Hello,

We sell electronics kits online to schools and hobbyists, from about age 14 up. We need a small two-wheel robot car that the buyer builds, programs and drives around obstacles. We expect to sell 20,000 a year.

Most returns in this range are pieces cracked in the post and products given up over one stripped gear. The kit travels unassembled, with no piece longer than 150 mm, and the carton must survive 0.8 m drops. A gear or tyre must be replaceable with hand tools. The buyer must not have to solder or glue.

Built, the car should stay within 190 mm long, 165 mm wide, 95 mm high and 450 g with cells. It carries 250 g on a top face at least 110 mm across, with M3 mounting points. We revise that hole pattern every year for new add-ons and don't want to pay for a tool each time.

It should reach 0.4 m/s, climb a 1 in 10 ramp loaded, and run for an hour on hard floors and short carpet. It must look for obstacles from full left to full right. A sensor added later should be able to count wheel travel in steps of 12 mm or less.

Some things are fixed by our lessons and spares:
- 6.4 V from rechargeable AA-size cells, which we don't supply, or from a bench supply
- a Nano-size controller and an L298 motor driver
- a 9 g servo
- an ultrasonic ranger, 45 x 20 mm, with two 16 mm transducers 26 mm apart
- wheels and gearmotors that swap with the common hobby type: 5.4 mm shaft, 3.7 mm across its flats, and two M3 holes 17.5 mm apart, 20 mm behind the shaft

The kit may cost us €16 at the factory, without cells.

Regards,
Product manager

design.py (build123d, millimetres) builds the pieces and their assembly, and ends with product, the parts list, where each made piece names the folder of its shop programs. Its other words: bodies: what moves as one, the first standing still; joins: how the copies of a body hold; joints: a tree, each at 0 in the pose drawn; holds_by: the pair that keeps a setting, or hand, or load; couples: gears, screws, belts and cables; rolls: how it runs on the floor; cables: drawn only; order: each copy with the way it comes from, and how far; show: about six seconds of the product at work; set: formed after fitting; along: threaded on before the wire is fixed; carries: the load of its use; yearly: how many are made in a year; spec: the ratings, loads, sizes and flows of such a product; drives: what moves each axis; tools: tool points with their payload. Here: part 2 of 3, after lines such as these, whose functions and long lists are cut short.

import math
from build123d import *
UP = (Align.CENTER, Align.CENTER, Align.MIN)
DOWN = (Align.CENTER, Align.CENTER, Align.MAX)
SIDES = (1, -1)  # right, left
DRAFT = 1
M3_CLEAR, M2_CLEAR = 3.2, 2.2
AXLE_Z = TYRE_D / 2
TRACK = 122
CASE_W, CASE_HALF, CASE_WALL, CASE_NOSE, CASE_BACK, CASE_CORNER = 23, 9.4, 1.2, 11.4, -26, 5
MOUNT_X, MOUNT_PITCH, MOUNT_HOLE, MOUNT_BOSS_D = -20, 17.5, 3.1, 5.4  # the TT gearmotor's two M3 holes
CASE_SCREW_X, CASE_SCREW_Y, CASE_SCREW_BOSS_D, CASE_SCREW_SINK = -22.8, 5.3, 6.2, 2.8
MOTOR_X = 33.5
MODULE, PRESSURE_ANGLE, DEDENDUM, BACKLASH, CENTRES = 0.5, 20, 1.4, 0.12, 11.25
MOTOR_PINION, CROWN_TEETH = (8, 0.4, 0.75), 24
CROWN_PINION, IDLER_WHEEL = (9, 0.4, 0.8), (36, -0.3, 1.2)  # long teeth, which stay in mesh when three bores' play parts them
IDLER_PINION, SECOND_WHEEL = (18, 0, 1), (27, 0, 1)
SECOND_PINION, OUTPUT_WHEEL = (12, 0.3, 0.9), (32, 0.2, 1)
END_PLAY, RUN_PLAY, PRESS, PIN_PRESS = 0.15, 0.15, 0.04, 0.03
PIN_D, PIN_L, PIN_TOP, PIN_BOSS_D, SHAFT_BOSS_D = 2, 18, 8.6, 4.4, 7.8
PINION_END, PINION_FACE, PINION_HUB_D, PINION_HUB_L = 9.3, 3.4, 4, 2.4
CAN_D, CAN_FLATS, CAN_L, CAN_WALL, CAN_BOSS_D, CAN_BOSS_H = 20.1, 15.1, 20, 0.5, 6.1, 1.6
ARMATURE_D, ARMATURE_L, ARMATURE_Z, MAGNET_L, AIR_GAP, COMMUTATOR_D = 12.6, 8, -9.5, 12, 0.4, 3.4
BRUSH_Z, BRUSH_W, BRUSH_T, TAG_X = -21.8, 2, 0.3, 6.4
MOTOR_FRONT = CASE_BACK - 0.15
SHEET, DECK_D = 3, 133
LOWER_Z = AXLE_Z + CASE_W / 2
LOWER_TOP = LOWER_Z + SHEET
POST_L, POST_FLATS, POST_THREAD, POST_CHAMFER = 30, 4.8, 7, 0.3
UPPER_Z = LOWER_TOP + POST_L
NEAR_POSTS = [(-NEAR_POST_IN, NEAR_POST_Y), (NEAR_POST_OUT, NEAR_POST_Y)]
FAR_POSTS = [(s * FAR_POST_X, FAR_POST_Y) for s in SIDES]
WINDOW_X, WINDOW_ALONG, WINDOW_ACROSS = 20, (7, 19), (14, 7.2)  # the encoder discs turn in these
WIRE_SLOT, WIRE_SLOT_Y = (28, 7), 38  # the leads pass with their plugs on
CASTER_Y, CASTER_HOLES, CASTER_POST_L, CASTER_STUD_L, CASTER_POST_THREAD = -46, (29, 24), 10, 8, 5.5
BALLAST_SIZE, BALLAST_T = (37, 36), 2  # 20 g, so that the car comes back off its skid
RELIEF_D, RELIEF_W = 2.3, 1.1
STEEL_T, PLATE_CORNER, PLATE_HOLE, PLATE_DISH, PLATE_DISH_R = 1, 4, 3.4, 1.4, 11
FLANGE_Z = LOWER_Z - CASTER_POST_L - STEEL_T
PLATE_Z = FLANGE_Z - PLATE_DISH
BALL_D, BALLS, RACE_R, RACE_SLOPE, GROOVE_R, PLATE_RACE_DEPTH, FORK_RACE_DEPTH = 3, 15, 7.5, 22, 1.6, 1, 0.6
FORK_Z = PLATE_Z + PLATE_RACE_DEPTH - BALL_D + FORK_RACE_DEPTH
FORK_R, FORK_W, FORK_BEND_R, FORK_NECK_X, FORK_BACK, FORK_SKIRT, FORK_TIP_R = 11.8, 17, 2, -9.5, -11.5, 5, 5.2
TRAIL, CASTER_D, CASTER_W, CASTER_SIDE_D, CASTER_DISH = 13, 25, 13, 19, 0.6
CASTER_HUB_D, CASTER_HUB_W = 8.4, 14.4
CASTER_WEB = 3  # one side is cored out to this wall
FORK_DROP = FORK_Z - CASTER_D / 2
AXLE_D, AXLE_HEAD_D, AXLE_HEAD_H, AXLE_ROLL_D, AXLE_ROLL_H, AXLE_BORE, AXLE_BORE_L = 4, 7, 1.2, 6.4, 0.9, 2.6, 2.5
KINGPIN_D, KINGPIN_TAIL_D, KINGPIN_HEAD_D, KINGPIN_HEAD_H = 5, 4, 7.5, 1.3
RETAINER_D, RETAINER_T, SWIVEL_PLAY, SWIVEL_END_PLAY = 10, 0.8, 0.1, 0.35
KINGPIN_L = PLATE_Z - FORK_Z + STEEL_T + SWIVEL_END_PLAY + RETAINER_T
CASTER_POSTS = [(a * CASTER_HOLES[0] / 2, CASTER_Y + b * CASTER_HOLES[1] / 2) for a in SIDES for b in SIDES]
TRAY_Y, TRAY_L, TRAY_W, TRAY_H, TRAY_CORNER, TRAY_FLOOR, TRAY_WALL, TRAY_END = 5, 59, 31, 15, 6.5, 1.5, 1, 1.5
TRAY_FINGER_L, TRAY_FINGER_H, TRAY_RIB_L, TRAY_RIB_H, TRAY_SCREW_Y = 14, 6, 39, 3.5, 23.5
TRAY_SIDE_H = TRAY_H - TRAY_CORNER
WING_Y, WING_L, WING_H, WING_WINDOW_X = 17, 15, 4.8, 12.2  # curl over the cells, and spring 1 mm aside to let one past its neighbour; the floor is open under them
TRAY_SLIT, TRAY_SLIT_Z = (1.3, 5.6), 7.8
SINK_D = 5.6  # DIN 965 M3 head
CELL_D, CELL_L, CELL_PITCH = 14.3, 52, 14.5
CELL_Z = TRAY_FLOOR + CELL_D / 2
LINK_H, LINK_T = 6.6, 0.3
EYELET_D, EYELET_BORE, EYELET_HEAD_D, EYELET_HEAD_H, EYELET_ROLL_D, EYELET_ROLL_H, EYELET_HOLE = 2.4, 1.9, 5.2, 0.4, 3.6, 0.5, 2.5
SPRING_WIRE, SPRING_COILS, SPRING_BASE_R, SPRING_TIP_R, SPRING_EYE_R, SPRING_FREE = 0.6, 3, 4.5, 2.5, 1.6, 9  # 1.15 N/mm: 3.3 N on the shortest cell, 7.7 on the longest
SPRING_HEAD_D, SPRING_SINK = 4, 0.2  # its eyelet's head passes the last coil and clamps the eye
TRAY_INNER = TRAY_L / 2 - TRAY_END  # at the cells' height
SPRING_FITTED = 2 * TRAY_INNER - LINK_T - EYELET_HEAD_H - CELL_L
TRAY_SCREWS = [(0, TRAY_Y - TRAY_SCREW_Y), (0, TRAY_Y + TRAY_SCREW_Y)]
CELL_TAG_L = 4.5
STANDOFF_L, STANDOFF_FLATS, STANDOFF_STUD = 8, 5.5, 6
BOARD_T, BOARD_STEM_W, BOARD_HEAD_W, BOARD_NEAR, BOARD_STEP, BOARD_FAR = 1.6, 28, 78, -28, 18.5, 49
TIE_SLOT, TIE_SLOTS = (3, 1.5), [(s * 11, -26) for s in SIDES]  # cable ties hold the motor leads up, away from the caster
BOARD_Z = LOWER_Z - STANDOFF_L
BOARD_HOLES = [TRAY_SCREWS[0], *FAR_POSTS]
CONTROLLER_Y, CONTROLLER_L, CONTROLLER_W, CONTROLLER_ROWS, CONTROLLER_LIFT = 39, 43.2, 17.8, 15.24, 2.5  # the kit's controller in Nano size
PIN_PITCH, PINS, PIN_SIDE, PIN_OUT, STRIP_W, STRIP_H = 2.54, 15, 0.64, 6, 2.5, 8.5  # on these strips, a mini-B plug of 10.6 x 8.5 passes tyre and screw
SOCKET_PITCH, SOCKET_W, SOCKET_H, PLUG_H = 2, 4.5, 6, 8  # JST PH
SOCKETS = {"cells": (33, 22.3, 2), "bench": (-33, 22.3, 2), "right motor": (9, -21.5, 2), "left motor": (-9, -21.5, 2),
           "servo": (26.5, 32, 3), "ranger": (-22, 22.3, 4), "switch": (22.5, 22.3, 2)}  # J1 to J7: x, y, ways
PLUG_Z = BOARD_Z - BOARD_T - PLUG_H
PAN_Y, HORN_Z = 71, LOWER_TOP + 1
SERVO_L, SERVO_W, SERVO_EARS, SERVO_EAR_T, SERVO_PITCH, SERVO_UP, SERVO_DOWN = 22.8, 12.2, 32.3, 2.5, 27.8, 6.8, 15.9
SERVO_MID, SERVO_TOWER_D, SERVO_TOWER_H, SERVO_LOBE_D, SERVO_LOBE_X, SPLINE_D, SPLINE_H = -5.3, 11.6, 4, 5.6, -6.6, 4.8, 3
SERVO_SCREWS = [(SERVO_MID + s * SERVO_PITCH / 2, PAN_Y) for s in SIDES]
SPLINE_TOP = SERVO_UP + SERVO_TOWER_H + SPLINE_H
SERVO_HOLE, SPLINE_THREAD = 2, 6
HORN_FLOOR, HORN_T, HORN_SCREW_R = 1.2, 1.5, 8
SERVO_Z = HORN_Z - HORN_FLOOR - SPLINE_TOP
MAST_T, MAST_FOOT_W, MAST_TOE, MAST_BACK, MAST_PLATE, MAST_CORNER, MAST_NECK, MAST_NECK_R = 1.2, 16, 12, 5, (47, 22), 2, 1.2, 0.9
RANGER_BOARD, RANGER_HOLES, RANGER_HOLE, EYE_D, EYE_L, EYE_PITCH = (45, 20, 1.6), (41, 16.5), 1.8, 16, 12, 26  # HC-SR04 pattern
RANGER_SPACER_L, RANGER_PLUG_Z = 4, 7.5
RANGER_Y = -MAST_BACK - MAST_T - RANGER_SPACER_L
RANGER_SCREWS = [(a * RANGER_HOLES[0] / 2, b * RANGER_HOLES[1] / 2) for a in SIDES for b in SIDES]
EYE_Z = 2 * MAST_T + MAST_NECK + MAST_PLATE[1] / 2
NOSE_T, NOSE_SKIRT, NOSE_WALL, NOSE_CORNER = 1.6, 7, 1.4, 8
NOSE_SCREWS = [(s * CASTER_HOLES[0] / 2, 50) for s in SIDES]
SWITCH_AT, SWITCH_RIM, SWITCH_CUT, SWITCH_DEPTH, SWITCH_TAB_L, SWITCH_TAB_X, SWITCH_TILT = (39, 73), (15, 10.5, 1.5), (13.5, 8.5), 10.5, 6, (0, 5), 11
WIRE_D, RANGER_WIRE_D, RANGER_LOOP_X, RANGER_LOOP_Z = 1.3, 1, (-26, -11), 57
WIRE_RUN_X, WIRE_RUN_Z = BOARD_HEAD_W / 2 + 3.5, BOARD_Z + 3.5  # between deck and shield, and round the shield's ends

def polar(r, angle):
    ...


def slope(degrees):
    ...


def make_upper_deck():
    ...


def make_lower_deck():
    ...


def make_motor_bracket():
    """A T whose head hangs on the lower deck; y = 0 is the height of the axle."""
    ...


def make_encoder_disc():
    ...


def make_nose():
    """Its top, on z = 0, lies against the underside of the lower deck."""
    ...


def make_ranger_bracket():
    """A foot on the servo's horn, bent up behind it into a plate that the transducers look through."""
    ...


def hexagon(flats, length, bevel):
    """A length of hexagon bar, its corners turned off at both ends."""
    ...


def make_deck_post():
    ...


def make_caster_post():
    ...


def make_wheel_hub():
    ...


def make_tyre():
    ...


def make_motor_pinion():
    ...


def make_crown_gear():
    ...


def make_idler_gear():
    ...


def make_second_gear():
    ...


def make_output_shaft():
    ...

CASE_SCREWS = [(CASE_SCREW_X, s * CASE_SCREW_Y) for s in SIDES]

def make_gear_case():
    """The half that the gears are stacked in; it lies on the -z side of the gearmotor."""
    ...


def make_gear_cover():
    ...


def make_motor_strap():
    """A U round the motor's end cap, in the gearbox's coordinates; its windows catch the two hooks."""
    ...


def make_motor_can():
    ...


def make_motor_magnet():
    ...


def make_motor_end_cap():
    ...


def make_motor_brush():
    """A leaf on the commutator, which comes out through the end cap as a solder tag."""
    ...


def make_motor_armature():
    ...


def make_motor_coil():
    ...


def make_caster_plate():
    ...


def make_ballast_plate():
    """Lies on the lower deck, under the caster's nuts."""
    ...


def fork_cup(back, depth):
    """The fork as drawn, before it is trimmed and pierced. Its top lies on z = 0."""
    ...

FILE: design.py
def make_caster_fork():
    with BuildPart() as fork:
        add(fork_cup(-2 * TRAIL, 2 * FORK_DROP))
        with BuildSketch(Plane.XZ):  # trimmed to the legs' outline
            with BuildLine():
                tip = CenterArc((-TRAIL, -FORK_DROP), FORK_TIP_R, 156, 154)
                Polyline(tip @ 1, (FORK_R / 2, -FORK_SKIRT - 2), (FORK_R + 1, -FORK_SKIRT + 1), (FORK_R + 1, 1), (FORK_BACK, 1), (FORK_BACK, -FORK_BEND_R - 1), tip @ 0)
            make_face()
            with Locations((-TRAIL, -FORK_DROP)):
                Circle(AXLE_D / 2 + 0.05, mode=Mode.SUBTRACT)
        extrude(amount=FORK_W, both=True, mode=Mode.INTERSECT)
        Cylinder(KINGPIN_D / 2 + SWIVEL_PLAY, 4 * STEEL_T, mode=Mode.SUBTRACT)
    return fork.part


def make_retainer_washer():
    with BuildPart() as washer:
        Cylinder(RETAINER_D / 2, RETAINER_T, align=UP)
        Hole(KINGPIN_D / 2 + SWIVEL_PLAY)
    return washer.part


def make_swivel_rivet():
    """Its shoulder, on z = 0, bears under the plate; the tail is set to a flat head above it."""
    head, top = KINGPIN_HEAD_D / 2, STEEL_T + KINGPIN_HEAD_H
    with BuildPart() as rivet:
        with BuildSketch(Plane.XZ) as profile:
            Polygon((0, -KINGPIN_L - KINGPIN_HEAD_H), (head, -KINGPIN_L - KINGPIN_HEAD_H), (head, -KINGPIN_L), (KINGPIN_D / 2, -KINGPIN_L), (KINGPIN_D / 2, 0),
                    (KINGPIN_TAIL_D / 2, 0), (KINGPIN_TAIL_D / 2, STEEL_T), (head, STEEL_T), (head, top), (0, top), align=None)
            rim = profile.vertices().group_by(Axis.X)[-1].sort_by(Axis.Y)
            fillet([rim[0], rim[-1]], 0.4)
        revolve(axis=Axis.Z)
    return rivet.part


def make_axle_rivet():
    """A semi-tubular rivet; its end is rolled over on +z."""
    half = FORK_W / 2
    with BuildPart() as rivet:
        with BuildSketch(Plane.XZ) as profile:
            Polygon((0, -half - AXLE_HEAD_H), (AXLE_HEAD_D / 2, -half - AXLE_HEAD_H), (AXLE_HEAD_D / 2, -half), (AXLE_D / 2, -half), (AXLE_D / 2, half),
                    (AXLE_ROLL_D / 2, half), (AXLE_ROLL_D / 2, half + AXLE_ROLL_H), (AXLE_BORE / 2 + 0.3, half + AXLE_ROLL_H), (AXLE_BORE / 2, half),
                    (AXLE_BORE / 2, half - AXLE_BORE_L + 0.7), (0, half - AXLE_BORE_L), align=None)
            rows = profile.vertices().group_by(Axis.Y)
            fillet([rows[0].sort_by(Axis.X)[-1], *rows[-1]], 0.7)
        revolve(axis=Axis.Z)
    return rivet.part


def make_caster_wheel():
    half, bore, hub_r, side_r = CASTER_W / 2, AXLE_D / 2 + RUN_PLAY, CASTER_HUB_D / 2, CASTER_SIDE_D / 2
    with BuildPart() as wheel:
        with BuildSketch(Plane.XZ) as profile:
            with BuildLine():
                ThreePointArc((CASTER_D / 2 - 1, half), (CASTER_D / 2, 0), (CASTER_D / 2 - 1, -half))
                for s in SIDES:
                    Polyline(*[(r, s * z) for r, z in ((CASTER_D / 2 - 1, half), (hub_r, half), (hub_r - 0.2, CASTER_HUB_W / 2), (bore + 0.4, CASTER_HUB_W / 2),
                                                       (bore + 0.07, CASTER_HUB_W / 2 - 0.33), (bore, 0))])
            make_face()
            fillet([v for v in profile.vertices() if abs(v.X - CASTER_D / 2 + 1) < 0.01], 1.8)
            web = half - CASTER_DISH
            Polygon((hub_r, -half), (side_r - 0.3, -half), (side_r - 0.6, web - CASTER_WEB), (hub_r + 0.3, web - CASTER_WEB), align=None, mode=Mode.SUBTRACT)
            Polygon((hub_r + 0.2, web), (side_r - 1, web), (side_r - 0.3, half), (hub_r, half), align=None, mode=Mode.SUBTRACT)  # dished side
        revolve(axis=Axis.Z)
    return wheel.part


def make_ball():
    with BuildPart() as ball:
        Sphere(BALL_D / 2)
    return ball.part


# ---------------------------------------------------------------- battery holder

def make_battery_tray():
    half, lean = TRAY_W / 2, slope(DRAFT) * TRAY_SIDE_H
    wings = [(0, s * WING_Y) for s in SIDES]
    with BuildPart() as tray:
        with BuildSketch(Plane.XZ) as section:
            with BuildLine():
                Polyline((-half, TRAY_SIDE_H), (lean - half, 0), (half - lean, 0), (half, TRAY_SIDE_H))
                RadiusArc((half, TRAY_SIDE_H), (half - TRAY_CORNER, TRAY_H), -TRAY_CORNER)
                Line((half - TRAY_CORNER, TRAY_H), (TRAY_CORNER - half, TRAY_H))
                RadiusArc((TRAY_CORNER - half, TRAY_H), (-half, TRAY_SIDE_H), -TRAY_CORNER)
            make_face()
        extrude(amount=TRAY_L / 2, both=True)
        with BuildSketch(Plane.XY.offset(TRAY_FLOOR)):
            Rectangle(TRAY_W - 2 * (TRAY_WALL + lean), 2 * (TRAY_INNER - slope(DRAFT) * (CELL_Z - TRAY_FLOOR)))
        extrude(amount=TRAY_H, taper=-DRAFT, mode=Mode.SUBTRACT)
        with BuildSketch(Plane.YZ):  # the sides are lower than the ends, and scooped for a finger
            y, scoop = TRAY_INNER + slope(DRAFT) * (TRAY_SIDE_H - CELL_Z), TRAY_FINGER_L / 2
            Polygon((-y - slope(DRAFT) * TRAY_H, TRAY_SIDE_H + TRAY_H), (-y, TRAY_SIDE_H), (-scoop - 2, TRAY_SIDE_H), (-scoop, TRAY_FINGER_H), (scoop, TRAY_FINGER_H), (scoop + 2, TRAY_SIDE_H),
                    (y, TRAY_SIDE_H), (y + slope(DRAFT) * TRAY_H, TRAY_SIDE_H + TRAY_H), align=None)
        extrude(amount=TRAY_W, both=True, mode=Mode.SUBTRACT)
        # Four wings, and the windows through which the mould forms their undersides
        with BuildPart(mode=Mode.PRIVATE) as pair:
            with BuildSketch(Plane.XZ):
                with Locations((0, TRAY_SIDE_H)):
                    Rectangle(TRAY_W, WING_H, align=(Align.CENTER, Align.MIN))
                    SlotCenterToCenter(CELL_PITCH, CELL_PITCH, mode=Mode.SUBTRACT)
                add(section.sketch_local, mode=Mode.INTERSECT)
            extrude(amount=WING_L / 2, both=True)
        with BuildPart(mode=Mode.PRIVATE) as window:
            with BuildSketch(Plane.XZ):
                Polygon((WING_WINDOW_X, 0), (CELL_PITCH + 0.1, 0), (CELL_PITCH, TRAY_SIDE_H), (WING_WINDOW_X, TRAY_SIDE_H), align=None)
            extrude(amount=WING_L / 2, both=True)
            mirror(about=Plane.YZ)
        with Locations(*wings):
            add(pair.part)
            add(window.part, mode=Mode.SUBTRACT)
        with BuildSketch(Plane.XY.offset(TRAY_FLOOR)):
            Rectangle(TRAY_WALL + 0.1, TRAY_RIB_L)
        extrude(amount=TRAY_RIB_H, taper=DRAFT)
        with BuildSketch(Plane.XZ):
            with Locations((CELL_PITCH / 2, CELL_Z), (-CELL_PITCH / 2, CELL_Z)):
                Circle(EYELET_HOLE / 2)
            with Locations((0, TRAY_SLIT_Z)):
                Rectangle(*TRAY_SLIT)
        extrude(amount=TRAY_L, both=True, mode=Mode.SUBTRACT)
        with Locations(*[(0, s * TRAY_SCREW_Y, TRAY_FLOOR) for s in SIDES]):
            CounterSinkHole(M3_CLEAR / 2, SINK_D / 2, counter_sink_angle=90)
    return tray.part


def make_cell_link():
    with BuildPart() as link:
        with BuildSketch():
            RectangleRounded(CELL_PITCH + LINK_H, LINK_H, 1.5)
            with GridLocations(CELL_PITCH, 0, 2, 1):
                Circle(EYELET_HOLE / 2, mode=Mode.SUBTRACT)
        extrude(amount=LINK_T)
    return link.part


def make_cell_spring():
    """One wire: a flat eye for the eyelet, half a turn out to the base, the conical coils, and half a turn flat on the cell."""
    low, high, step = SPRING_WIRE / 2, SPRING_FITTED + SPRING_SINK - SPRING_WIRE / 2, 12
    stages = [(0.75, SPRING_EYE_R, SPRING_EYE_R, low, low), (0.5, SPRING_EYE_R, SPRING_BASE_R, low, low),
              (SPRING_COILS, SPRING_BASE_R, SPRING_TIP_R, low, high), (0.5, SPRING_TIP_R, SPRING_TIP_R, high, high)]  # turns, radii, heights
    rows = [(r0 + (r1 - r0) * k / (step * turns), z0 + (z1 - z0) * k / (step * turns)) for turns, r0, r1, z0, z1 in stages for k in range(round(step * turns))]
    with BuildPart() as spring:
        with BuildLine():
            wire = Spline(*[(*polar(r, 2 * math.pi * k / step), z) for k, (r, z) in enumerate(rows)])
        with BuildSketch(Plane(wire @ 0, z_dir=wire % 0)):
            Circle(SPRING_WIRE / 2)
        sweep()
    return spring.part


def make_eyelet(head_d=EYELET_HEAD_D, grip=TRAY_END + LINK_T):
    with BuildPart() as eyelet:
        Cylinder(head_d / 2, EYELET_HEAD_H, align=UP)
        Cylinder(EYELET_D / 2, grip, align=DOWN)
        with Locations((0, 0, -grip)):
            Cylinder(EYELET_ROLL_D / 2, EYELET_ROLL_H, align=DOWN)
        Cylinder(EYELET_BORE / 2, 4 * grip, mode=Mode.SUBTRACT)
        fillet(eyelet.faces().sort_by(Axis.Z)[0].edges(), 0.35)
    return eyelet.part


def make_solder_tag():
    with BuildPart() as tag:
        with BuildSketch():
            Circle(EYELET_HEAD_D / 2 - 0.3)
            with Locations((0, -CELL_TAG_L / 2)):
                SlotCenterToCenter(CELL_TAG_L, 2.4, rotation=90)
            Circle(EYELET_HOLE / 2, mode=Mode.SUBTRACT)
        extrude(amount=LINK_T)
    return tag.part


def make_cell():
    with BuildPart() as cell:
        Cylinder(CELL_D / 2, CELL_L - 1.2, align=UP)
        fillet(cell.edges().filter_by(GeomType.CIRCLE), 0.5)
        Cylinder(2.55, CELL_L, align=UP)
    return cell.part


# ---------------------------------------------------------------- electrics

def make_motor_shield():
    with BuildPart() as board:
        with BuildSketch() as outline:
            with Locations((0, (BOARD_NEAR + BOARD_FAR) / 2)):
                Rectangle(BOARD_STEM_W, BOARD_FAR - BOARD_NEAR)
            with Locations((0, (BOARD_STEP + BOARD_FAR) / 2)):
                Rectangle(BOARD_HEAD_W, BOARD_FAR - BOARD_STEP)
            fillet(outline.vertices(), 1.5)
            with Locations(*TIE_SLOTS):
                SlotOverall(*TIE_SLOT, mode=Mode.SUBTRACT)
            with Locations(*BOARD_HOLES):
                Circle(M3_CLEAR / 2, mode=Mode.SUBTRACT)
        extrude(amount=BOARD_T)
    return board.part


def make_controller():
    """An Arduino Nano on its two pin rows; the USB socket looks to +x."""
    with BuildPart() as module:
        with GridLocations(0, CONTROLLER_ROWS, 1, 2):
            Box(PINS * PIN_PITCH, STRIP_W, CONTROLLER_LIFT, align=UP)
        with GridLocations(PIN_PITCH, CONTROLLER_ROWS, PINS, 2):
            Box(PIN_SIDE, PIN_SIDE, PIN_OUT, align=DOWN)
        with Locations((0, 0, CONTROLLER_LIFT)):
            Box(CONTROLLER_L, CONTROLLER_W, BOARD_T, align=UP)
        top = CONTROLLER_LIFT + BOARD_T
        with Locations((CONTROLLER_L / 2 - 3, 0, top)):
            Box(9, 7.6, 3.8, align=UP)
        with Locations((CONTROLLER_L / 2 + 1, 0, top + 1.9)):
            Box(8, 6.8, 3, mode=Mode.SUBTRACT)
        with Locations((5, 0, top)):  # processor
            Box(7, 7, 1, rotation=(0, 0, 45), align=UP)
        with Locations((-6, 0, top)):  # reset button
            Box(3.5, 6, 2, align=UP)
    return module.part


def make_controller_strip():
    with BuildPart() as strip:
        Box(PINS * PIN_PITCH, STRIP_W, STRIP_H, align=UP)
        with BuildSketch(Plane.XY.offset(STRIP_H)):
            with GridLocations(PIN_PITCH, 0, PINS, 1):
                Rectangle(PIN_SIDE - PRESS, PIN_SIDE - PRESS)  # the gap between each contact's springs
        extrude(amount=-PIN_OUT - 0.5, mode=Mode.SUBTRACT)
    return strip.part


def make_socket(ways):
    length = SOCKET_PITCH * ways + 1.9
    with BuildPart() as socket:
        Box(length, SOCKET_W, SOCKET_H, align=UP)
        with Locations((0, 0, 1.5)):
            Box(length - 1, SOCKET_W - 1, SOCKET_H, align=UP, mode=Mode.SUBTRACT)
        with Locations((0, SOCKET_W / 2, 2.5)):  # keyway
            Box(length - 4.4, 2, SOCKET_H, align=UP, mode=Mode.SUBTRACT)
    return socket.part


def make_plug(ways):
    length = SOCKET_PITCH * ways + 1.9
    with BuildPart() as plug:
        with Locations((0, 0, 1.5)):
            Box(length - 1 + PRESS, SOCKET_W - 1 + PRESS, PLUG_H - 1.5, align=UP)
        with Locations((0, 0, PLUG_H)):
            Box(length, SOCKET_W, 1, align=DOWN)
        with Locations((0, SOCKET_W / 2 - 0.5, 3)):  # key
            Box(length - 4.6, 1, PLUG_H - 3, align=UP)
    return plug.part


def make_switch_housing():
    length, width = SWITCH_CUT
    with BuildPart() as housing:
        with BuildSketch():
            RectangleRounded(*SWITCH_RIM[:2], 1)
        extrude(amount=SWITCH_RIM[2])
        chamfer(housing.faces().sort_by(Axis.Z)[-1].edges(), 0.5)
        Box(length - 0.3, width - 0.3, SWITCH_DEPTH, align=DOWN)
        with BuildSketch(Plane.XZ):  # snap wedges
            end = length / 2 - 0.2
            Polygon((end, 0.1 - NOSE_T), (end, -SWITCH_DEPTH * 0.75), (end + 0.8, -NOSE_T - 0.2), align=None)
            mirror(about=Plane.YZ)
        extrude(amount=width / 4, both=True)
        with Locations((0, 0, -4)):
            Box(length - 2.3, width - 1.7, SWITCH_DEPTH, align=UP, mode=Mode.SUBTRACT)
        with Locations(Location((0, 0, SWITCH_RIM[2] / 2), (90, 0, 0))):
            Cylinder(0.65, width - 0.8, mode=Mode.SUBTRACT)
        with Locations(*[(x, 0, -SWITCH_DEPTH) for x in SWITCH_TAB_X]):
            Box(0.8, 2.8, SWITCH_TAB_L, align=DOWN)
    return housing.part


def make_switch_rocker():
    r, top = SWITCH_CUT[0] / 2 - 1.3, SWITCH_RIM[2] / 2 + 0.3
    with BuildPart() as rocker:
        with BuildSketch(Plane.XZ):
            Circle(r)
            Polygon((0, top), (-r, top + r * slope(SWITCH_TILT)), (-r, -2), (r, -2), (r, top + r * slope(SWITCH_TILT)), align=None, mode=Mode.INTERSECT)
        extrude(amount=SWITCH_CUT[1] / 2 - 1, both=True)
        Cylinder(0.6, SWITCH_CUT[1] - 0.9, rotation=(90, 0, 0))
    return rocker.part


def make_servo_case():
    with BuildPart() as case:
        with BuildSketch(Plane.XY.offset(-SERVO_DOWN)):
            with Locations((SERVO_MID, 0)):
                RectangleRounded(SERVO_L, SERVO_W, 0.6)
        extrude(amount=SERVO_DOWN + SERVO_UP)
        with BuildSketch():
            with Locations((SERVO_MID, 0)):
                RectangleRounded(SERVO_EARS, SERVO_W, 1)
                with GridLocations(SERVO_PITCH, 0, 2, 1):
                    Circle(SERVO_HOLE / 2, mode=Mode.SUBTRACT)
        extrude(amount=SERVO_EAR_T)
        with BuildSketch(Plane.XY.offset(SERVO_UP)):
            Circle(SERVO_TOWER_D / 2)
            with Locations((SERVO_LOBE_X, 0)):
                Circle(SERVO_LOBE_D / 2)
        extrude(amount=SERVO_TOWER_H)
        with Locations((0, 0, SERVO_UP + SERVO_TOWER_H)):
            Hole(SPLINE_D / 2 + 0.1, SPLINE_THREAD + 1 - SPLINE_H)
    return case.part


def make_servo_output():
    with BuildPart() as output:
        with Locations((0, 0, SPLINE_TOP)):
            Cylinder(SPLINE_D / 2, SPLINE_THREAD + 1, align=DOWN)
            Hole(1, SPLINE_THREAD)
            with PolarLocations(SPLINE_D / 2, 21):
                Box(0.5, 0.3, SPLINE_H - 0.4, align=DOWN, mode=Mode.SUBTRACT)
    return output.part


def make_servo_horn():
    """Its top lies on z = 0. The seat's 21 splines are drawn as a plain bore"""
    with BuildPart() as horn:
        Cylinder(SPLINE_D / 2 + 1.2, HORN_FLOOR + SPLINE_H - 0.5, align=DOWN)
        with BuildSketch():
            with Locations((0, HORN_SCREW_R / 2)):
                SlotCenterToCenter(HORN_SCREW_R, 5, rotation=90)
            with Locations((0, HORN_SCREW_R)):
                Circle(M2_CLEAR / 2, mode=Mode.SUBTRACT)
        extrude(amount=-HORN_T)
        with Locations((0, 0, -HORN_FLOOR)):
            Cylinder(SPLINE_D / 2, SPLINE_H, align=DOWN, mode=Mode.SUBTRACT)
        Hole(M2_CLEAR / 2)
    return horn.part


def make_ranger_board():
    """Its front lies on z = 0."""
    with BuildPart() as board:
        Box(*RANGER_BOARD, align=DOWN)
        with GridLocations(*RANGER_HOLES, 2, 2):
            Hole(RANGER_HOLE / 2)
        with Locations((0, -6.5, 0)):  # crystal
            Box(9, 4, 3.4, align=UP)
        with Locations((0, 0, -RANGER_BOARD[2])):
            with GridLocations(14, 0, 3, 1):
                Box(4, 9, 1.5, align=DOWN)
    return board.part


def make_transducer():
    with BuildPart() as eye:
        Cylinder(EYE_D / 2, EYE_L, align=UP)
        chamfer(eye.edges().group_by(Axis.Z)[-1], 0.4)
        with Locations((0, 0, EYE_L)):
            Hole(EYE_D / 2 - 1.5, 1)
    return eye.part


# ---------------------------------------------------------------- fasteners

def make_screw(d, length, head_d, head_h, flange_d=0, point=0.3):
    """A pan head with a cross recess; the head bears on z = 0."""
    with BuildPart() as screw:
        with BuildSketch(Plane.XZ):
            with BuildLine():
                Polyline((0.28 * head_d, head_h), (0, head_h), (0, -length), (max(d / 2 - point, 0.2), -length), (d / 2, point - length), (d / 2, 0), (head_d / 2, 0), (head_d / 2, 0.42 * head_h))
                RadiusArc((head_d / 2, 0.42 * head_h), (0.28 * head_d, head_h), -head_h)
            make_face()
        revolve(axis=Axis.Z)
        if flange_d:
            Cylinder(flange_d / 2, 0.6, align=UP)
        with Locations((0, 0, head_h)):
            Box(0.5 * head_d, 0.22 * d, head_h, mode=Mode.SUBTRACT)
            Box(0.22 * d, 0.5 * head_d, head_h, mode=Mode.SUBTRACT)
    return screw.part


def make_countersunk_screw(length):
    """The top of its head lies on z = 0."""
    with BuildPart() as screw:
        with BuildSketch(Plane.XZ):
            Polygon((0, 0), (0, -length), (1.2, -length), (1.5, 0.3 - length), (1.5, 1.5 - SINK_D / 2), (SINK_D / 2, 0), align=None)
        revolve(axis=Axis.Z)
        Box(2.9, 0.7, 2, mode=Mode.SUBTRACT)
        Box(0.7, 2.9, 2, mode=Mode.SUBTRACT)
    return screw.part


def make_button_screw(length):
    with BuildPart() as screw:
        with BuildSketch(Plane.XZ):
            with BuildLine():
                Polyline((1.2, 1.65), (0, 1.65), (0, -length), (1.2, -length), (1.5, 0.3 - length), (1.5, 0), (2.85, 0), (2.85, 0.25))
                RadiusArc((2.85, 0.25), (1.2, 1.65), -3.3)
            make_face()
        revolve(axis=Axis.Z)
        with BuildSketch(Plane.XY.offset(1.65)):
            RegularPolygon(1, 6, major_radius=False)
        extrude(amount=-1.1, mode=Mode.SUBTRACT)
    return screw.part


def make_nut(d, flats, height):
    with BuildPart() as nut:
        add(hexagon(flats, height, POST_CHAMFER))
        Hole(d / 2)
    return nut.part


def make_lock_nut():
    with BuildPart() as nut:
        add(hexagon(5.5, 2.4, POST_CHAMFER))
        Cylinder(2.6, 4, align=UP)  # holds the nylon ring
        chamfer(nut.faces().sort_by(Axis.Z)[-1].edges(), 0.4)
        Hole(1.5)
    return nut.part


def make_standoff(stud=0):
    with BuildPart() as standoff:
        add(hexagon(STANDOFF_FLATS, STANDOFF_L, POST_CHAMFER))
        Cylinder(1.5, STANDOFF_L - 2 * bool(stud), align=UP, mode=Mode.SUBTRACT)
        if stud:
            with Locations((0, 0, STANDOFF_L)):
                Cylinder(1.5, stud, align=UP)
    return standoff.part


def make_spacer(d, bore, length):
    with BuildPart() as spacer:
        Cylinder(d / 2, length, align=UP)
        Hole(bore / 2)
    return spacer.part


def make_gear_pin():
    with BuildPart() as pin:
        Cylinder(PIN_D / 2, PIN_L, align=UP)
        chamfer(pin.edges().filter_by(GeomType.CIRCLE), 0.2)
    return pin.part


# ---------------------------------------------------------------- assembly

FLIP = Rot(180, 0, 0)
GEARMOTORS = [Plane((s * MOTOR_X, 0, AXLE_Z), x_dir=(0, 1, 0), z_dir=(-1, 0, 0)).location for s in SIDES]  # both the same way round
MOTORS = [g * Plane((MOTOR_FRONT, 0, 0), x_dir=(0, 1, 0), z_dir=(1, 0, 0)).location for g in GEARMOTORS]
WHEELS = [Plane((s * TRACK / 2, 0, AXLE_Z), x_dir=(0, 1, 0), z_dir=(s, 0, 0)).location for s in SIDES]
MOUNTS = [(s, AXLE_Z + k * MOUNT_PITCH / 2) for s in SIDES for k in SIDES]
CASTER_AXLE = Pos(-TRAIL, CASTER_Y, CASTER_D / 2) * Rot(90, 0, 0)
TRAY = Pos(0, TRAY_Y, LOWER_TOP)
SHIELD = Pos(0, 0, BOARD_Z) * Rot(0, 180, 0)
SERVO = Pos(0, PAN_Y, SERVO_Z)
HORN = Pos(0, PAN_Y, HORN_Z)
RANGER = HORN * Plane((0, RANGER_Y, EYE_Z), x_dir=(-1, 0, 0), z_dir=(0, 1, 0)).location
RANGER_SOCKET = RANGER * Pos(0, RANGER_PLUG_Z, -RANGER_BOARD[2]) * Rot(0, 180, 0)
SWITCH = Pos(*SWITCH_AT, LOWER_Z) * Rot(0, 0, -90)
TRAY_ENDS = ((-1, LINK_T), (1, 0))  # near and far, with what lies on the inside of that wall


def across(side, x, y, z):
    """A place on the right or left whose z axis points outward."""
    return Plane((side * x, y, z), x_dir=(0, 1, 0), z_dir=(side, 0, 0)).location


def upright(x, y, z):
    """A place for a plate that stands along the car."""
    return Plane((x - SHEET / 2, y, z), x_dir=(0, 1, 0), z_dir=(1, 0, 0)).location


def in_tray(x, end, inset=0):
    """A place on the inside of the tray's near (-1) or far (1) end, at the cells' height, that looks at the other end."""
    return TRAY * Plane((x, end * (TRAY_INNER - inset), CELL_Z), x_dir=(end, 0, 0), z_dir=(0, -end, 0)).location


def on_shield(ways):
    return [Pos(x, y, BOARD_Z - BOARD_T) * Rot(0, 180, 0) for x, y, n in SOCKETS.values() if n == ways]


if __name__ == "__main__":
    bracket, disc, deck_post, caster_post = make_motor_bracket(), make_encoder_disc(), make_deck_post(), make_caster_post()
    hub, tyre, case, cover, strap = make_wheel_hub(), make_tyre(), make_gear_case(), make_gear_cover(), make_motor_strap()
    pinion, crown, idler, second, shaft, pin = make_motor_pinion(), make_crown_gear(), make_idler_gear(), make_second_gear(), make_output_shaft(), make_gear_pin()
    can, magnet, cap, brush, armature, coil = make_motor_can(), make_motor_magnet(), make_motor_end_cap(), make_motor_brush(), make_motor_armature(), make_motor_coil()
    ball, spring, eyelet, tag, cell, transducer = make_ball(), make_cell_spring(), make_eyelet(), make_solder_tag(), make_cell(), make_transducer()
    motor_screw, nose_screw, short_screw = (make_screw(3, length, 5.6, 2.4) for length in (30, 8, 5))
    deck_screw, post_screw, tray_screw = make_screw(3, 8, 5.4, 2.3, flange_d=7), make_button_screw(8), make_countersunk_screw(8)
    case_screw = make_screw(2.2, 13, 4.2, 1.8, point=1.2)
    servo_screw, horn_screw = make_screw(2, 8, 3.8, 1.6, point=1.6), make_screw(2, 6, 4, 1.6)
    nut, stud_standoff, strip, spring_eyelet = make_nut(3, 5.5, 2.4), make_standoff(STANDOFF_STUD), make_controller_strip(), make_eyelet(SPRING_HEAD_D, TRAY_END + LINK_T + SPRING_WIRE)
    ranger_screw, ranger_nut, ranger_spacer = make_screw(1.6, 10, 3.2, 1.3), make_nut(1.6, 3.2, 1.3), make_spacer(3.5, RANGER_HOLE, RANGER_SPACER_L)
    lock_nut, socket, plug, ranger_socket, ranger_plug = make_lock_nut(), make_socket(2), make_plug(2), make_socket(4), make_plug(4)
    assembly = Compound(children=[
        Pos(0, 0, LOWER_Z) * make_lower_deck(),  # Lower deck-1
        Pos(0, 0, UPPER_Z) * make_upper_deck(),  # Upper deck-1
        *[Pos(x, y, LOWER_TOP) * Rot(0, 0, 30) * deck_post for x, y in NEAR_POSTS + FAR_POSTS],  # Deck post
        *[Pos(x, y, UPPER_Z + SHEET) * deck_screw for x, y in NEAR_POSTS + FAR_POSTS],  # Deck screw
        *[Pos(x, y, LOWER_Z) * FLIP * post_screw for x, y in NEAR_POSTS],  # Post screw
        *[upright(s * (MOTOR_X + k * (CASE_HALF + SHEET / 2)), MOUNT_X, AXLE_Z) * bracket for s in SIDES for k in SIDES],  # Motor bracket
        *[across(s, MOTOR_X + CASE_HALF + SHEET, MOUNT_X, z) * motor_screw for s, z in MOUNTS],  # Motor screw
        *[across(s, MOTOR_X - CASE_HALF - SHEET, MOUNT_X, z) * FLIP * lock_nut for s, z in MOUNTS],  # Motor nut
        *[g * FLIP * case for g in GEARMOTORS],  # Gear case
        *[g * cover for g in GEARMOTORS],  # Gear cover
        *[g * Pos(x, y, CASE_HALF - CASE_SCREW_SINK) * case_screw for g in GEARMOTORS for x, y in CASE_SCREWS],  # Case screw
        *[g * Pos(-CENTRES, 0, PIN_TOP - PIN_L) * pin for g in GEARMOTORS],  # Gear pin
        *[g * Pos(-CENTRES, 0, 0) * crown for g in GEARMOTORS],  # Crown gear
        *[g * idler for g in GEARMOTORS],  # Idler gear
        *[g * Pos(-CENTRES, 0, 0) * second for g in GEARMOTORS],  # Second gear
        *[g * shaft for g in GEARMOTORS],  # Output shaft
        *[g * strap for g in GEARMOTORS],  # Motor strap
        *[m * Pos(0, 0, PINION_END - PINION_FACE) * pinion for m in MOTORS],  # Motor pinion
        *[m * can for m in MOTORS],  # Motor can
        *[m * cap for m in MOTORS],  # Motor end cap
        *[m * Rot(0, 0, a) * magnet for m in MOTORS for a in (0, 180)],  # Motor magnet
        *[m * Pos(0, 0, BRUSH_Z) * Rot(0, a, 0) * brush for m in MOTORS for a in (0, 180)],  # Motor brush
        *[m * armature for m in MOTORS],  # Motor armature
        *[m * Pos(0, 0, ARMATURE_Z) * Rot(0, 0, a) * coil for m in MOTORS for a in (0, 120, 240)],  # Motor coil
        *[across(s, WINDOW_X - SHEET / 4, 0, AXLE_Z) * disc for s in SIDES],  # Encoder disc
        *[w * hub for w in WHEELS],  # Wheel hub
        *[w * tyre for w in WHEELS],  # Tyre
        *[Pos(x, y, FLANGE_Z + STEEL_T) * caster_post for x, y in CASTER_POSTS],  # Caster post
        *[Pos(x, y, FLANGE_Z) * FLIP * short_screw for x, y in CASTER_POSTS],  # Caster screw
        Pos(0, CASTER_Y, LOWER_TOP) * make_ballast_plate(),  # Ballast plate-1
        *[Pos(x, y, LOWER_TOP + BALLAST_T) * nut for x, y in CASTER_POSTS],  # Caster nut
        Pos(0, CASTER_Y, PLATE_Z) * make_caster_plate(),  # Caster plate-1
        *[Pos(0, CASTER_Y, PLATE_Z + PLATE_RACE_DEPTH - BALL_D / 2) * Rot(0, 0, 360 * k / BALLS) * Pos(RACE_R, 0, 0) * ball for k in range(BALLS)],  # Ball
        Pos(0, CASTER_Y, FORK_Z) * make_caster_fork(),  # Caster fork-1
        Pos(0, CASTER_Y, PLATE_Z - KINGPIN_L) * make_retainer_washer(),  # Retainer washer-1
        Pos(0, CASTER_Y, PLATE_Z) * make_swivel_rivet(),  # Swivel rivet-1
        CASTER_AXLE * make_axle_rivet(),  # Axle rivet-1
        CASTER_AXLE * make_caster_wheel(),  # Caster wheel-1
        TRAY * make_battery_tray(),  # Battery tray-1
        in_tray(0, -1) * make_cell_link(),  # Cell link-1
        *[in_tray(s * CELL_PITCH / 2, 1, -TRAY_END - LINK_T) * tag for s in SIDES],  # Solder tag
        *[in_tray(end * CELL_PITCH / 2, end, inset) * eyelet for end, inset in TRAY_ENDS],  # Eyelet
        *[in_tray(-end * CELL_PITCH / 2, end, inset) * spring for end, inset in TRAY_ENDS],  # Cell spring
        *[in_tray(-end * CELL_PITCH / 2, end, inset + SPRING_WIRE) * spring_eyelet for end, inset in TRAY_ENDS],  # Spring eyelet
        *[in_tray(-end * CELL_PITCH / 2, end, inset + SPRING_FITTED) * cell for end, inset in TRAY_ENDS],  # Cell
        *[Pos(x, y, LOWER_TOP + TRAY_FLOOR) * tray_screw for x, y in TRAY_SCREWS],  # Tray screw
        Pos(*TRAY_SCREWS[1], LOWER_Z) * FLIP * nut,  # Tray nut-1
        Pos(*TRAY_SCREWS[0], BOARD_Z) * make_standoff(),  # Standoff-1
        *[Pos(x, y, BOARD_Z) * stud_standoff for x, y in FAR_POSTS],  # Stud standoff
        SHIELD * make_motor_shield(),  # Motor shield-1
        *[Pos(x, y, BOARD_Z - BOARD_T) * FLIP * short_screw for x, y in BOARD_HOLES],  # Shield screw
        *[SHIELD * Pos(0, CONTROLLER_Y + s * CONTROLLER_ROWS / 2, BOARD_T) * strip for s in SIDES],  # Controller strip
        SHIELD * Pos(0, CONTROLLER_Y, BOARD_T + STRIP_H) * make_controller(),  # Controller-1
        *[at * socket for at in on_shield(2)],  # Power socket
        *[at * plug for at in on_shield(2)],  # Power plug
        on_shield(3)[0] * make_socket(3),  # Servo socket-1
        on_shield(3)[0] * make_plug(3),  # Servo plug-1
        on_shield(4)[0] * ranger_socket,  # Ranger socket-1
        *[at * ranger_plug for at in (*on_shield(4), RANGER_SOCKET)],  # Ranger plug
        Pos(0, 0, LOWER_Z) * make_nose(),  # Nose-1
        *[Pos(x, y, LOWER_Z - NOSE_T) * FLIP * nose_screw for x, y in NOSE_SCREWS],  # Nose screw
        *[Pos(x, y, LOWER_TOP) * nut for x, y in NOSE_SCREWS],  # Nose nut
        SWITCH * make_switch_housing(),  # Switch housing-1
        SWITCH * Pos(0, 0, SWITCH_RIM[2] / 2) * Rot(0, -SWITCH_TILT, 0) * make_switch_rocker(),  # Switch rocker-1
        SERVO * make_servo_case(),  # Servo case-1
        SERVO * make_servo_output(),  # Servo output-1
        *[Pos(x, y, SERVO_Z) * FLIP * servo_screw for x, y in SERVO_SCREWS],  # Servo screw
        HORN * make_servo_horn(),  # Servo horn-1
        HORN * make_ranger_bracket(),  # Ranger bracket-1
        HORN * Pos(0, 0, MAST_T) * horn_screw,  # Horn screw-1
        HORN * Pos(0, HORN_SCREW_R, -HORN_T) * FLIP * horn_screw,  # Arm screw-1
        HORN * Pos(0, HORN_SCREW_R, MAST_T) * make_nut(2, 4, 1.6),  # Arm nut-1
        RANGER * make_ranger_board(),  # Ranger board-1
        RANGER_SOCKET * ranger_socket,  # Ranger header-1
        *[RANGER * Pos(s * EYE_PITCH / 2, 0, 0) * transducer for s in SIDES],  # Transducer
        *[RANGER * Pos(x, y, 0) * ranger_spacer for x, y in RANGER_SCREWS],  # Ranger spacer
        *[RANGER * Pos(x, y, RANGER_SPACER_L + MAST_T) * ranger_screw for x, y in RANGER_SCREWS],  # Ranger screw
        *[RANGER * Pos(x, y, -RANGER_BOARD[2]) * FLIP * ranger_nut for x, y in RANGER_SCREWS],  # Ranger nut
    ])


# ---------------------------------------------------------------- product

def copies(name, count):
    return [f"{name}-{k + 1}" for k in range(count)]


def made(name, material, finish, **more):
    return {name: {"folder": name.lower().replace(" ", "_"), "material": material, "finish": finish, **more}}


def unit(bought, parts, **more):
    return {name: {"bought": bought, "material": material, "finish": finish, "grams": grams, **more} for name, (material, finish, grams) in parts.items()}


def thread(male, start, end, d=3, pitch=0.5):
    return {"male": male, "d": d, "pitch": pitch, "from": [0, 0, start], "to": [0, 0, end]}


def put(names, way, travel=30):
    return {"put": [names] if isinstance(names, str) else names, "from": list(way), "travel": travel}

def lead(colour, corners, d=WIRE_D, start="frame"):
    """A wire along straight runs between corners, each bent to a little over three diameters."""
    points = [Vector(c) for c in corners]
    runs = [b - a for a, b in zip(points, points[1:])]
    through = [[start, points[0], runs[0].normalized()]]
    for corner, before, after in zip(points[1:], runs, runs[1:]):
        back = 3.2 * d * slope(before.get_angle(after) / 2)
        through += [["frame", corner + run.normalized() * way * back, run.normalized()] for run, way in ((before, -1), (after, 1))]
    through.append(["frame", points[-1], runs[-1].normalized()])
    return {"d": d, "finish": f"{colour} plastic", "through": [[body, *([round(v, 2) for v in vector] for vector in vectors)] for body, *vectors in through]}


def into_plug(name, way, drop=5):
    """The last two corners of a wire that rises into one way of a plug."""
    x, y, _ = SOCKETS[name]
    return [(x + way * SOCKET_PITCH, y, PLUG_Z - drop), (x + way * SOCKET_PITCH, y, PLUG_Z)]


def motor_lead(side, upper):
    """From a motor's tag to its plug, outside the caster's swing. Both motors lie the same way round, so on both the upper tag's red wire goes to pin 1.
    The left motor's tags look outward, so its wires go round the can."""
    way, y = 1 if upper else -1, MOTOR_FRONT + BRUSH_Z
    drop = 4.5 if way == side else 6  # the wire to the inner pin passes under the other
    tag_x = -(CAN_FLATS / 2 + BRUSH_T + WIRE_D / 2)
    corners = [(side * MOTOR_X + tag_x, y, AXLE_Z + way * TAG_X)]
    if side < 0:
        round_can = [polar(CAN_D / 2 + WIRE_D * 0.7, math.radians(a)) for a in (122, 101, 79, 58)]
        corners += [(x - MOTOR_X, y + 2 * (k + 1), AXLE_Z + way * z) for k, (x, z) in enumerate(round_can)]
    corners += [(side * 21.5, -35, AXLE_Z + 5), (side * 22, -27, PLUG_Z - drop)] if upper else [(side * 21.5, -30, AXLE_Z - 9.5)]
    return lead("red" if upper else "black", corners + into_plug("right motor" if side > 0 else "left motor", way / 2, drop))


def cell_lead(side, colour):
    """From a solder tag down through the deck's slot, over the shield and round its right end."""
    x, y, drop = side * CELL_PITCH / 2, SOCKETS["cells"][1] + 2 * (1 + side), 6 - side
    corners = [(x, *CELL_TAG), (x / 2, WIRE_SLOT_Y, CELL_TAG[1] - 1), (x / 2, WIRE_SLOT_Y, WIRE_RUN_Z), (WIRE_RUN_X, y, WIRE_RUN_Z), (WIRE_RUN_X, y, PLUG_Z - drop)]
    return lead(colour, corners + into_plug("cells", side / 2, drop))


def ranger_lead(way, colour):
    """From the ranger's plug in a slack loop to the left, down through the deck's slot, over the shield and round its left end. It joins like pins of the two plugs."""
    x, y, z = (RANGER_SOCKET * Pos(-way * SOCKET_PITCH, 0, PLUG_H)).position
    aside, drop, (far, near) = 1.1 * way * RANGER_WIRE_D, 7 + 1.2 * way, RANGER_LOOP_X
    loop = [(a, WIRE_SLOT_Y + aside, b) for a, b in ((x, z), (far, z), (far, RANGER_LOOP_Z), (near, RANGER_LOOP_Z), (near, WIRE_RUN_Z))]
    end = [(-WIRE_RUN_X, SOCKETS["ranger"][1] + 6 + aside, b) for b in (WIRE_RUN_Z, PLUG_Z - drop)]
    return lead(colour, [(x, y, z), *loop, *end, *into_plug("ranger", way, drop)], d=RANGER_WIRE_D, start="ranger")


def gearmotor_steps(n):
    """Gears stacked in the case, cover screwed on, motor slid in and strapped, disc pushed on."""
    top, rear = (-1, 0, 0), (0, -1, 0)
    pair = lambda name, count=2: [f"{name}-{count * (n - 1) + k + 1}" for k in range(count)]
    motor = [f"Motor can-{n}", f"Motor end cap-{n}", f"Motor armature-{n}", *pair("Motor magnet"), *pair("Motor brush"), *pair("Motor coil", 3)]
    return [{"group": f"motor {n}", "steps": [{"put": motor}, put(f"Motor pinion-{n}", (0, 1, 0), 12)]},
            {"group": f"gearmotor {n}", "steps": [
                {"put": [f"Gear case-{n}"]},
                *[put(f"{name}-{n}", top, 40) for name in ("Gear pin", "Crown gear", "Idler gear", "Second gear", "Output shaft", "Gear cover")],
                put(pair("Case screw"), top, 20), put(f"@motor {n}", rear), put(f"Motor strap-{n}", rear), put(f"Encoder disc-{n}", (-SIDES[n - 1], 0, 0), 12)]}]


def drive_train(side, n):
    """Bodies, joints and couples of one wheel's drive."""
    wheel, second, idler, crown, rotor = (f"{side} {name}" for name in ("wheel", "second gear", "idler", "crown gear", "rotor"))
    x = SIDES[n - 1] * MOTOR_X
    bodies = {wheel: [f"{name}-{n}" for name in ("Output shaft", "Wheel hub", "Tyre", "Encoder disc")], second: [f"Second gear-{n}"], idler: [f"Idler gear-{n}"], crown: [f"Crown gear-{n}"],
              rotor: [f"Motor armature-{n}", f"Motor pinion-{n}", *copies("Motor coil", 6)[3 * n - 3:3 * n]]}
    axes = {wheel: (0, [-1, 0, 0]), second: (-CENTRES, [-1, 0, 0]), idler: (0, [-1, 0, 0]), crown: (-CENTRES, [-1, 0, 0]), rotor: (MOTOR_FRONT, [0, 1, 0])}
    joints = [{"name": body, "type": "hinge", "on": "frame", "moves": body, "at": [x, y, AXLE_Z], "axis": axis} for body, (y, axis) in axes.items()]
    meshes = [(second, wheel, OUTPUT_WHEEL[0] / SECOND_PINION[0], "Second gear", "Output shaft"), (idler, second, SECOND_WHEEL[0] / IDLER_PINION[0], "Idler gear", "Second gear"),
              (crown, idler, IDLER_WHEEL[0] / CROWN_PINION[0], "Crown gear", "Idler gear"), (rotor, crown, CROWN_TEETH / MOTOR_PINION[0], "Motor pinion", "Crown gear")]
    return bodies, joints, [{"follows": a, "drive": b, "ratio": -ratio, "between": [f"{p}-{n}", f"{q}-{n}"]} for a, b, ratio, p, q in meshes]


RIGHT, LEFT = drive_train("right", 1), drive_train("left", 2)
ABOVE, BELOW = (0, 0, 1), (0, 0, -1)
FROSTED, YELLOW, WHITE, BLACK = "#e6e6ea plastic", "#f2c200 plastic", "white plastic", "black plastic"
CELL_TAG = (TRAY_Y + TRAY_L / 2 + LINK_T, LOWER_TOP + CELL_Z - CELL_TAG_L)
SWITCH_TAB_Z = LOWER_Z - SWITCH_DEPTH - SWITCH_TAB_L
SERVO_LEAD_Z = SERVO_Z - SERVO_DOWN + 3
FLOOR = WIRE_D / 2
DRIVE_MM = 200
SERVO_NAME = "9 g micro servo SG90, plastic gears, 180 deg, 0.15 N m"

product = {
    "name": "Two-deck two-wheel acrylic robot car",
    "yearly": 20000,
    "pieces": {
        **made("Lower deck", "acrylic", FROSTED), **made("Upper deck", "acrylic", FROSTED), **made("Motor bracket", "acrylic", FROSTED),
        **made("Encoder disc", "acetal (POM)", BLACK), **made("Ranger bracket", "aluminium 5052-H32", "aluminium"), **made("Nose", "ABS", WHITE),
        **made("Deck post", "brass C360", "brass", threads=[thread(False, 0, POST_THREAD), thread(False, POST_L, POST_L - POST_THREAD)]),
        **made("Caster post", "brass C360", "brass", threads=[thread(False, 0, CASTER_POST_THREAD), thread(True, CASTER_POST_L + RELIEF_W, CASTER_POST_L + CASTER_STUD_L)]),
        **made("Wheel hub", "ABS", YELLOW), **made("Tyre", "rubber NR", "black rubber"),
        **made("Gear case", "ABS", YELLOW), **made("Gear cover", "ABS", YELLOW), **made("Motor strap", "PP", "#ecece8 plastic", flexible=True),
        **made("Motor pinion", "acetal (POM)", WHITE), **made("Crown gear", "PA6", WHITE), **made("Idler gear", "acetal (POM)", WHITE),
        **made("Second gear", "PA6", WHITE), **made("Output shaft", "acetal (POM)", WHITE),
        **made("Ballast plate", "steel DC01", "zinc steel"),
        **made("Caster plate", "steel DC01", "zinc steel"), **made("Caster fork", "steel DC01", "zinc steel"), **made("Retainer washer", "steel DC01", "zinc steel"),
        **made("Swivel rivet", "cold-heading steel C10C", "zinc steel", set=True), **made("Axle rivet", "cold-heading steel C10C", "zinc steel", set=True),
        **made("Caster wheel", "PP", WHITE),
        **made("Battery tray", "PP", BLACK), **made("Cell link", "brass C260", "nickel"),
        **made("Motor shield", "FR4", "#b3201c plastic"),
        **unit("small brushed DC motor 130, 6 V, 10000 rpm, 1 A stalled, knurled shaft", {
            "Motor can": ("steel", "zinc steel", 5.9), "Motor end cap": ("nylon", WHITE, 0.8), "Motor magnet": ("ferrite", "dark grey paint", 2.2),
            "Motor brush": ("phosphor bronze", "copper", 0.08), "Motor armature": ("steel", "steel", 4), "Motor coil": ("copper", "copper", 0.6)}),
        **unit(SERVO_NAME, {"Servo case": ("abs", "#2456c4 plastic", 8.3)}),
        **unit(SERVO_NAME, {"Servo output": ("pom", WHITE, 0.3)}, threads=[thread(False, SPLINE_TOP, SPLINE_TOP - SPLINE_THREAD, d=2, pitch=0.4)]),
        **unit("servo horn, 21 teeth, single arm cut to 10.5 and drilled 2.2", {"Servo horn": ("pom", WHITE, 0.25)}),
        **unit("ultrasonic ranger module 45 x 20, HC-SR04 pattern with an upright JST PH socket on its back, 5 V 15 mA", {
            "Ranger board": ("FR4", "#1d56a5 plastic", 3.8), "Ranger header": ("nylon", WHITE, 0.3), "Transducer": ("aluminium", "aluminium", 2.2)}),
        **unit("rocker switch 15 x 10.5 for panels to 2 mm, 1-pole, 3 A", {"Switch housing": ("pa66", BLACK, 1.4), "Switch rocker": ("pa66", BLACK, 0.4)}),
        **unit("Arduino Nano controller module, ATmega328P, 5 V", {"Controller": ("FR4", "#1d56a5 plastic", 6)}),
        **unit("socket strip for a Nano, 15 spring contacts at 2.54, 8.5 high", {"Controller strip": ("pbt, glass-filled", BLACK, 0.64)}),
        **unit(f"conical battery contact spring, AA, with rivet eye, nickel-plated music wire {SPRING_WIRE}, free length {SPRING_FREE}, 1.15 N/mm, 0.04 ohm",
               {"Cell spring": ("spring steel", "nickel", 0.2)}, flexible=True),
        **unit("14500 LiFePO4 cell, AA size, 3.2 V 600 mAh, with protection circuit", {"Cell": ("steel", BLACK, 17)}),
        **{name: piece for what, ways in (("Power", 2), ("Servo", 3), ("Ranger", 4)) for part in ("socket", "plug")
           for name, piece in unit(f"JST PH {part}, {ways}-way, keyed, 2 A", {f"{what} {part}": ("nylon", WHITE, 0.07 * ways)}).items()},
        **unit("solder tag 2.5, tinned brass", {"Solder tag": ("brass", "tin", 0.05)}),
        **unit("round spacer M1.6 x 4, bore 1.8, outside 3.5, nylon", {"Ranger spacer": ("nylon", WHITE, 0.03)}),
        "Eyelet": {"bought": "brass contact eyelet 2.4 x 3.5, head 5.2", "material": "brass", "finish": "brass", "grams": 0.14, "set": True},
        "Spring eyelet": {"bought": "brass eyelet 2.4 x 4, head 4", "material": "brass", "finish": "brass", "grams": 0.1, "set": True},
        "Deck screw": {"bought": "pan washer head screw M3 x 8, cross recess", "material": "steel", "finish": "nickel", "grams": 0.9, "threads": [thread(True, 0, -8)]},
        "Tray screw": {"bought": "countersunk screw DIN 965 M3 x 8, cross recess", "material": "steel", "finish": "zinc steel", "grams": 0.45, "threads": [thread(True, -2, -8)]},
        "Standoff": {"bought": "brass hexagon board pillar M3 x 8, tapped through", "material": "brass", "finish": "brass", "grams": 1.3,
                     "threads": [thread(False, 0, STANDOFF_L / 2), thread(False, STANDOFF_L, STANDOFF_L / 2)]},
        "Stud standoff": {"bought": "brass hexagon board pillar M3 x 8 with a 6 mm stud", "material": "brass", "finish": "brass", "grams": 1.8,
                          "threads": [thread(False, 0, STANDOFF_L - 2), thread(True, STANDOFF_L, STANDOFF_L + STANDOFF_STUD)]},
        **{name: {"bought": size, "finish": "zinc steel"} for name, size in {
            "Post screw": "ISO7380 M3x8", "Motor screw": "ISO7045 M3x30", "Caster screw": "ISO7045 M3x5", "Shield screw": "ISO7045 M3x5",
            "Motor nut": "ISO10511 M3", "Caster nut": "ISO4032 M3", "Tray nut": "ISO4032 M3", "Case screw": "TAPPING 2.2x13", "Arm screw": "ISO7045 M2x6", "Arm nut": "ISO4032 M2",
            "Servo screw": "TAPPING 2x8", "Horn screw": "ISO7045 M2x6", "Nose screw": "ISO7045 M3x8", "Nose nut": "ISO4032 M3", "Ranger screw": "ISO7045 M1.6x10", "Ranger nut": "ISO4032 M1.6"}.items()},
        "Gear pin": {"bought": "ISO2338 2x18"}, "Ball": {"bought": "BALL 3"},
    },
    "bodies": {
        "frame": ["Lower deck-1"], **RIGHT[0], **LEFT[0],
        "caster fork": ["Caster fork-1", "Axle rivet-1"], "caster wheel": ["Caster wheel-1"], "rocker": ["Switch rocker-1"],
        "ranger": ["Servo output-1", "Servo horn-1", "Ranger bracket-1", "Horn screw-1", "Arm screw-1", "Arm nut-1", "Ranger board-1", "Ranger header-1", "Ranger plug-2",
                   *copies("Transducer", 2), *[copy for name in ("Ranger spacer", "Ranger screw", "Ranger nut") for copy in copies(name, 4)]],
    },
    "joins": [
        *[[f"{a}-{n}", f"{b}-{n}", how] for n in (1, 2) for a, b, how in (
            ("Gear pin", "Gear case", "press"), ("Motor pinion", "Motor armature", "press"), ("Motor strap", "Gear case", "snap"), ("Motor strap", "Gear cover", "snap"),
            ("Wheel hub", "Output shaft", "press"), ("Encoder disc", "Output shaft", "press"), ("Tyre", "Wheel hub", "press"))],
        ["Swivel rivet-1", "Caster plate-1", "stake"], ["Axle rivet-1", "Caster fork-1", "stake"],
        *[[eyelet, "Battery tray-1", "stake"] for eyelet in copies("Eyelet", 2) + copies("Spring eyelet", 2)],
        *[[f"Spring eyelet-{n}", f"Cell spring-{n}", "stake"] for n in (1, 2)], *[[cell, "Battery tray-1", "snap"] for cell in copies("Cell", 2)],
        *[[part, "Motor shield-1", "solder"] for part in (*copies("Controller strip", 2), *copies("Power socket", 5), "Servo socket-1", "Ranger socket-1")],
        *[["Controller-1", strip, "press"] for strip in copies("Controller strip", 2)], ["Ranger plug-2", "Ranger header-1", "press"],
        *[[f"{what} plug-{n}", f"{what} socket-{n}", "press"] for what, count in (("Power", 5), ("Servo", 1), ("Ranger", 1)) for n in range(1, count + 1)],
        ["Switch housing-1", "Nose-1", "snap"],
    ],
    "joints": [
        *RIGHT[1], *LEFT[1],
        {"name": "caster swivel", "type": "hinge", "on": "frame", "moves": "caster fork", "at": [0, CASTER_Y, FORK_Z], "axis": [0, 0, 1]},
        {"name": "caster wheel", "type": "hinge", "on": "caster fork", "moves": "caster wheel", "at": [-TRAIL, CASTER_Y, CASTER_D / 2], "axis": [0, 1, 0]},
        {"name": "sensor pan", "type": "hinge", "on": "frame", "moves": "ranger", "at": [0, PAN_Y, HORN_Z], "axis": [0, 0, 1], "range": [-90, 90]},
        {"name": "switch", "type": "hinge", "on": "frame", "moves": "rocker", "at": [*SWITCH_AT, LOWER_Z + SWITCH_RIM[2] / 2], "axis": [1, 0, 0], "range": [0, 2 * SWITCH_TILT],
         "holds_by": ["Switch housing-1", "Switch rocker-1"]},
    ],
    "couples": RIGHT[2] + LEFT[2],
    # The centre of mass lies 3.3 mm behind the axle and 44 high, so the tyres carry nearly all the weight, as between two casters.
    # A hard stop, a hard start in reverse or a full load 5 mm ahead of the axle tilts the car 7 degrees, onto the skid.
    "drives": [
        *[{"joint": f"{side} wheel", "by": [f"Motor can-{n}", f"Motor armature-{n}"], "rated": 0.02, "peak": 0.08, "speed": 800, "brake": False}  # at the bridge's 3.8 V stalled, 4.3 running
          for side, n in (("right", 1), ("left", 2))],
        {"joint": "sensor pan", "by": ["Servo case-1", "Servo output-1"], "rated": 0.05, "peak": 0.15, "speed": 500, "brake": False},
    ],
    "rolls": {"along": [0, 1, 0], "wheels": [["right wheel", "Tyre-1"], ["left wheel", "Tyre-2"]]},
    "tools": [{"on": "Upper deck-1", "at": [0, CASTER_Y / 3, UPPER_Z + SHEET], "payload_kg": 0.25}],  # the load rides between axle and caster
    "carries": [{"on": ["Upper deck-1"], "newtons": 2.5}],
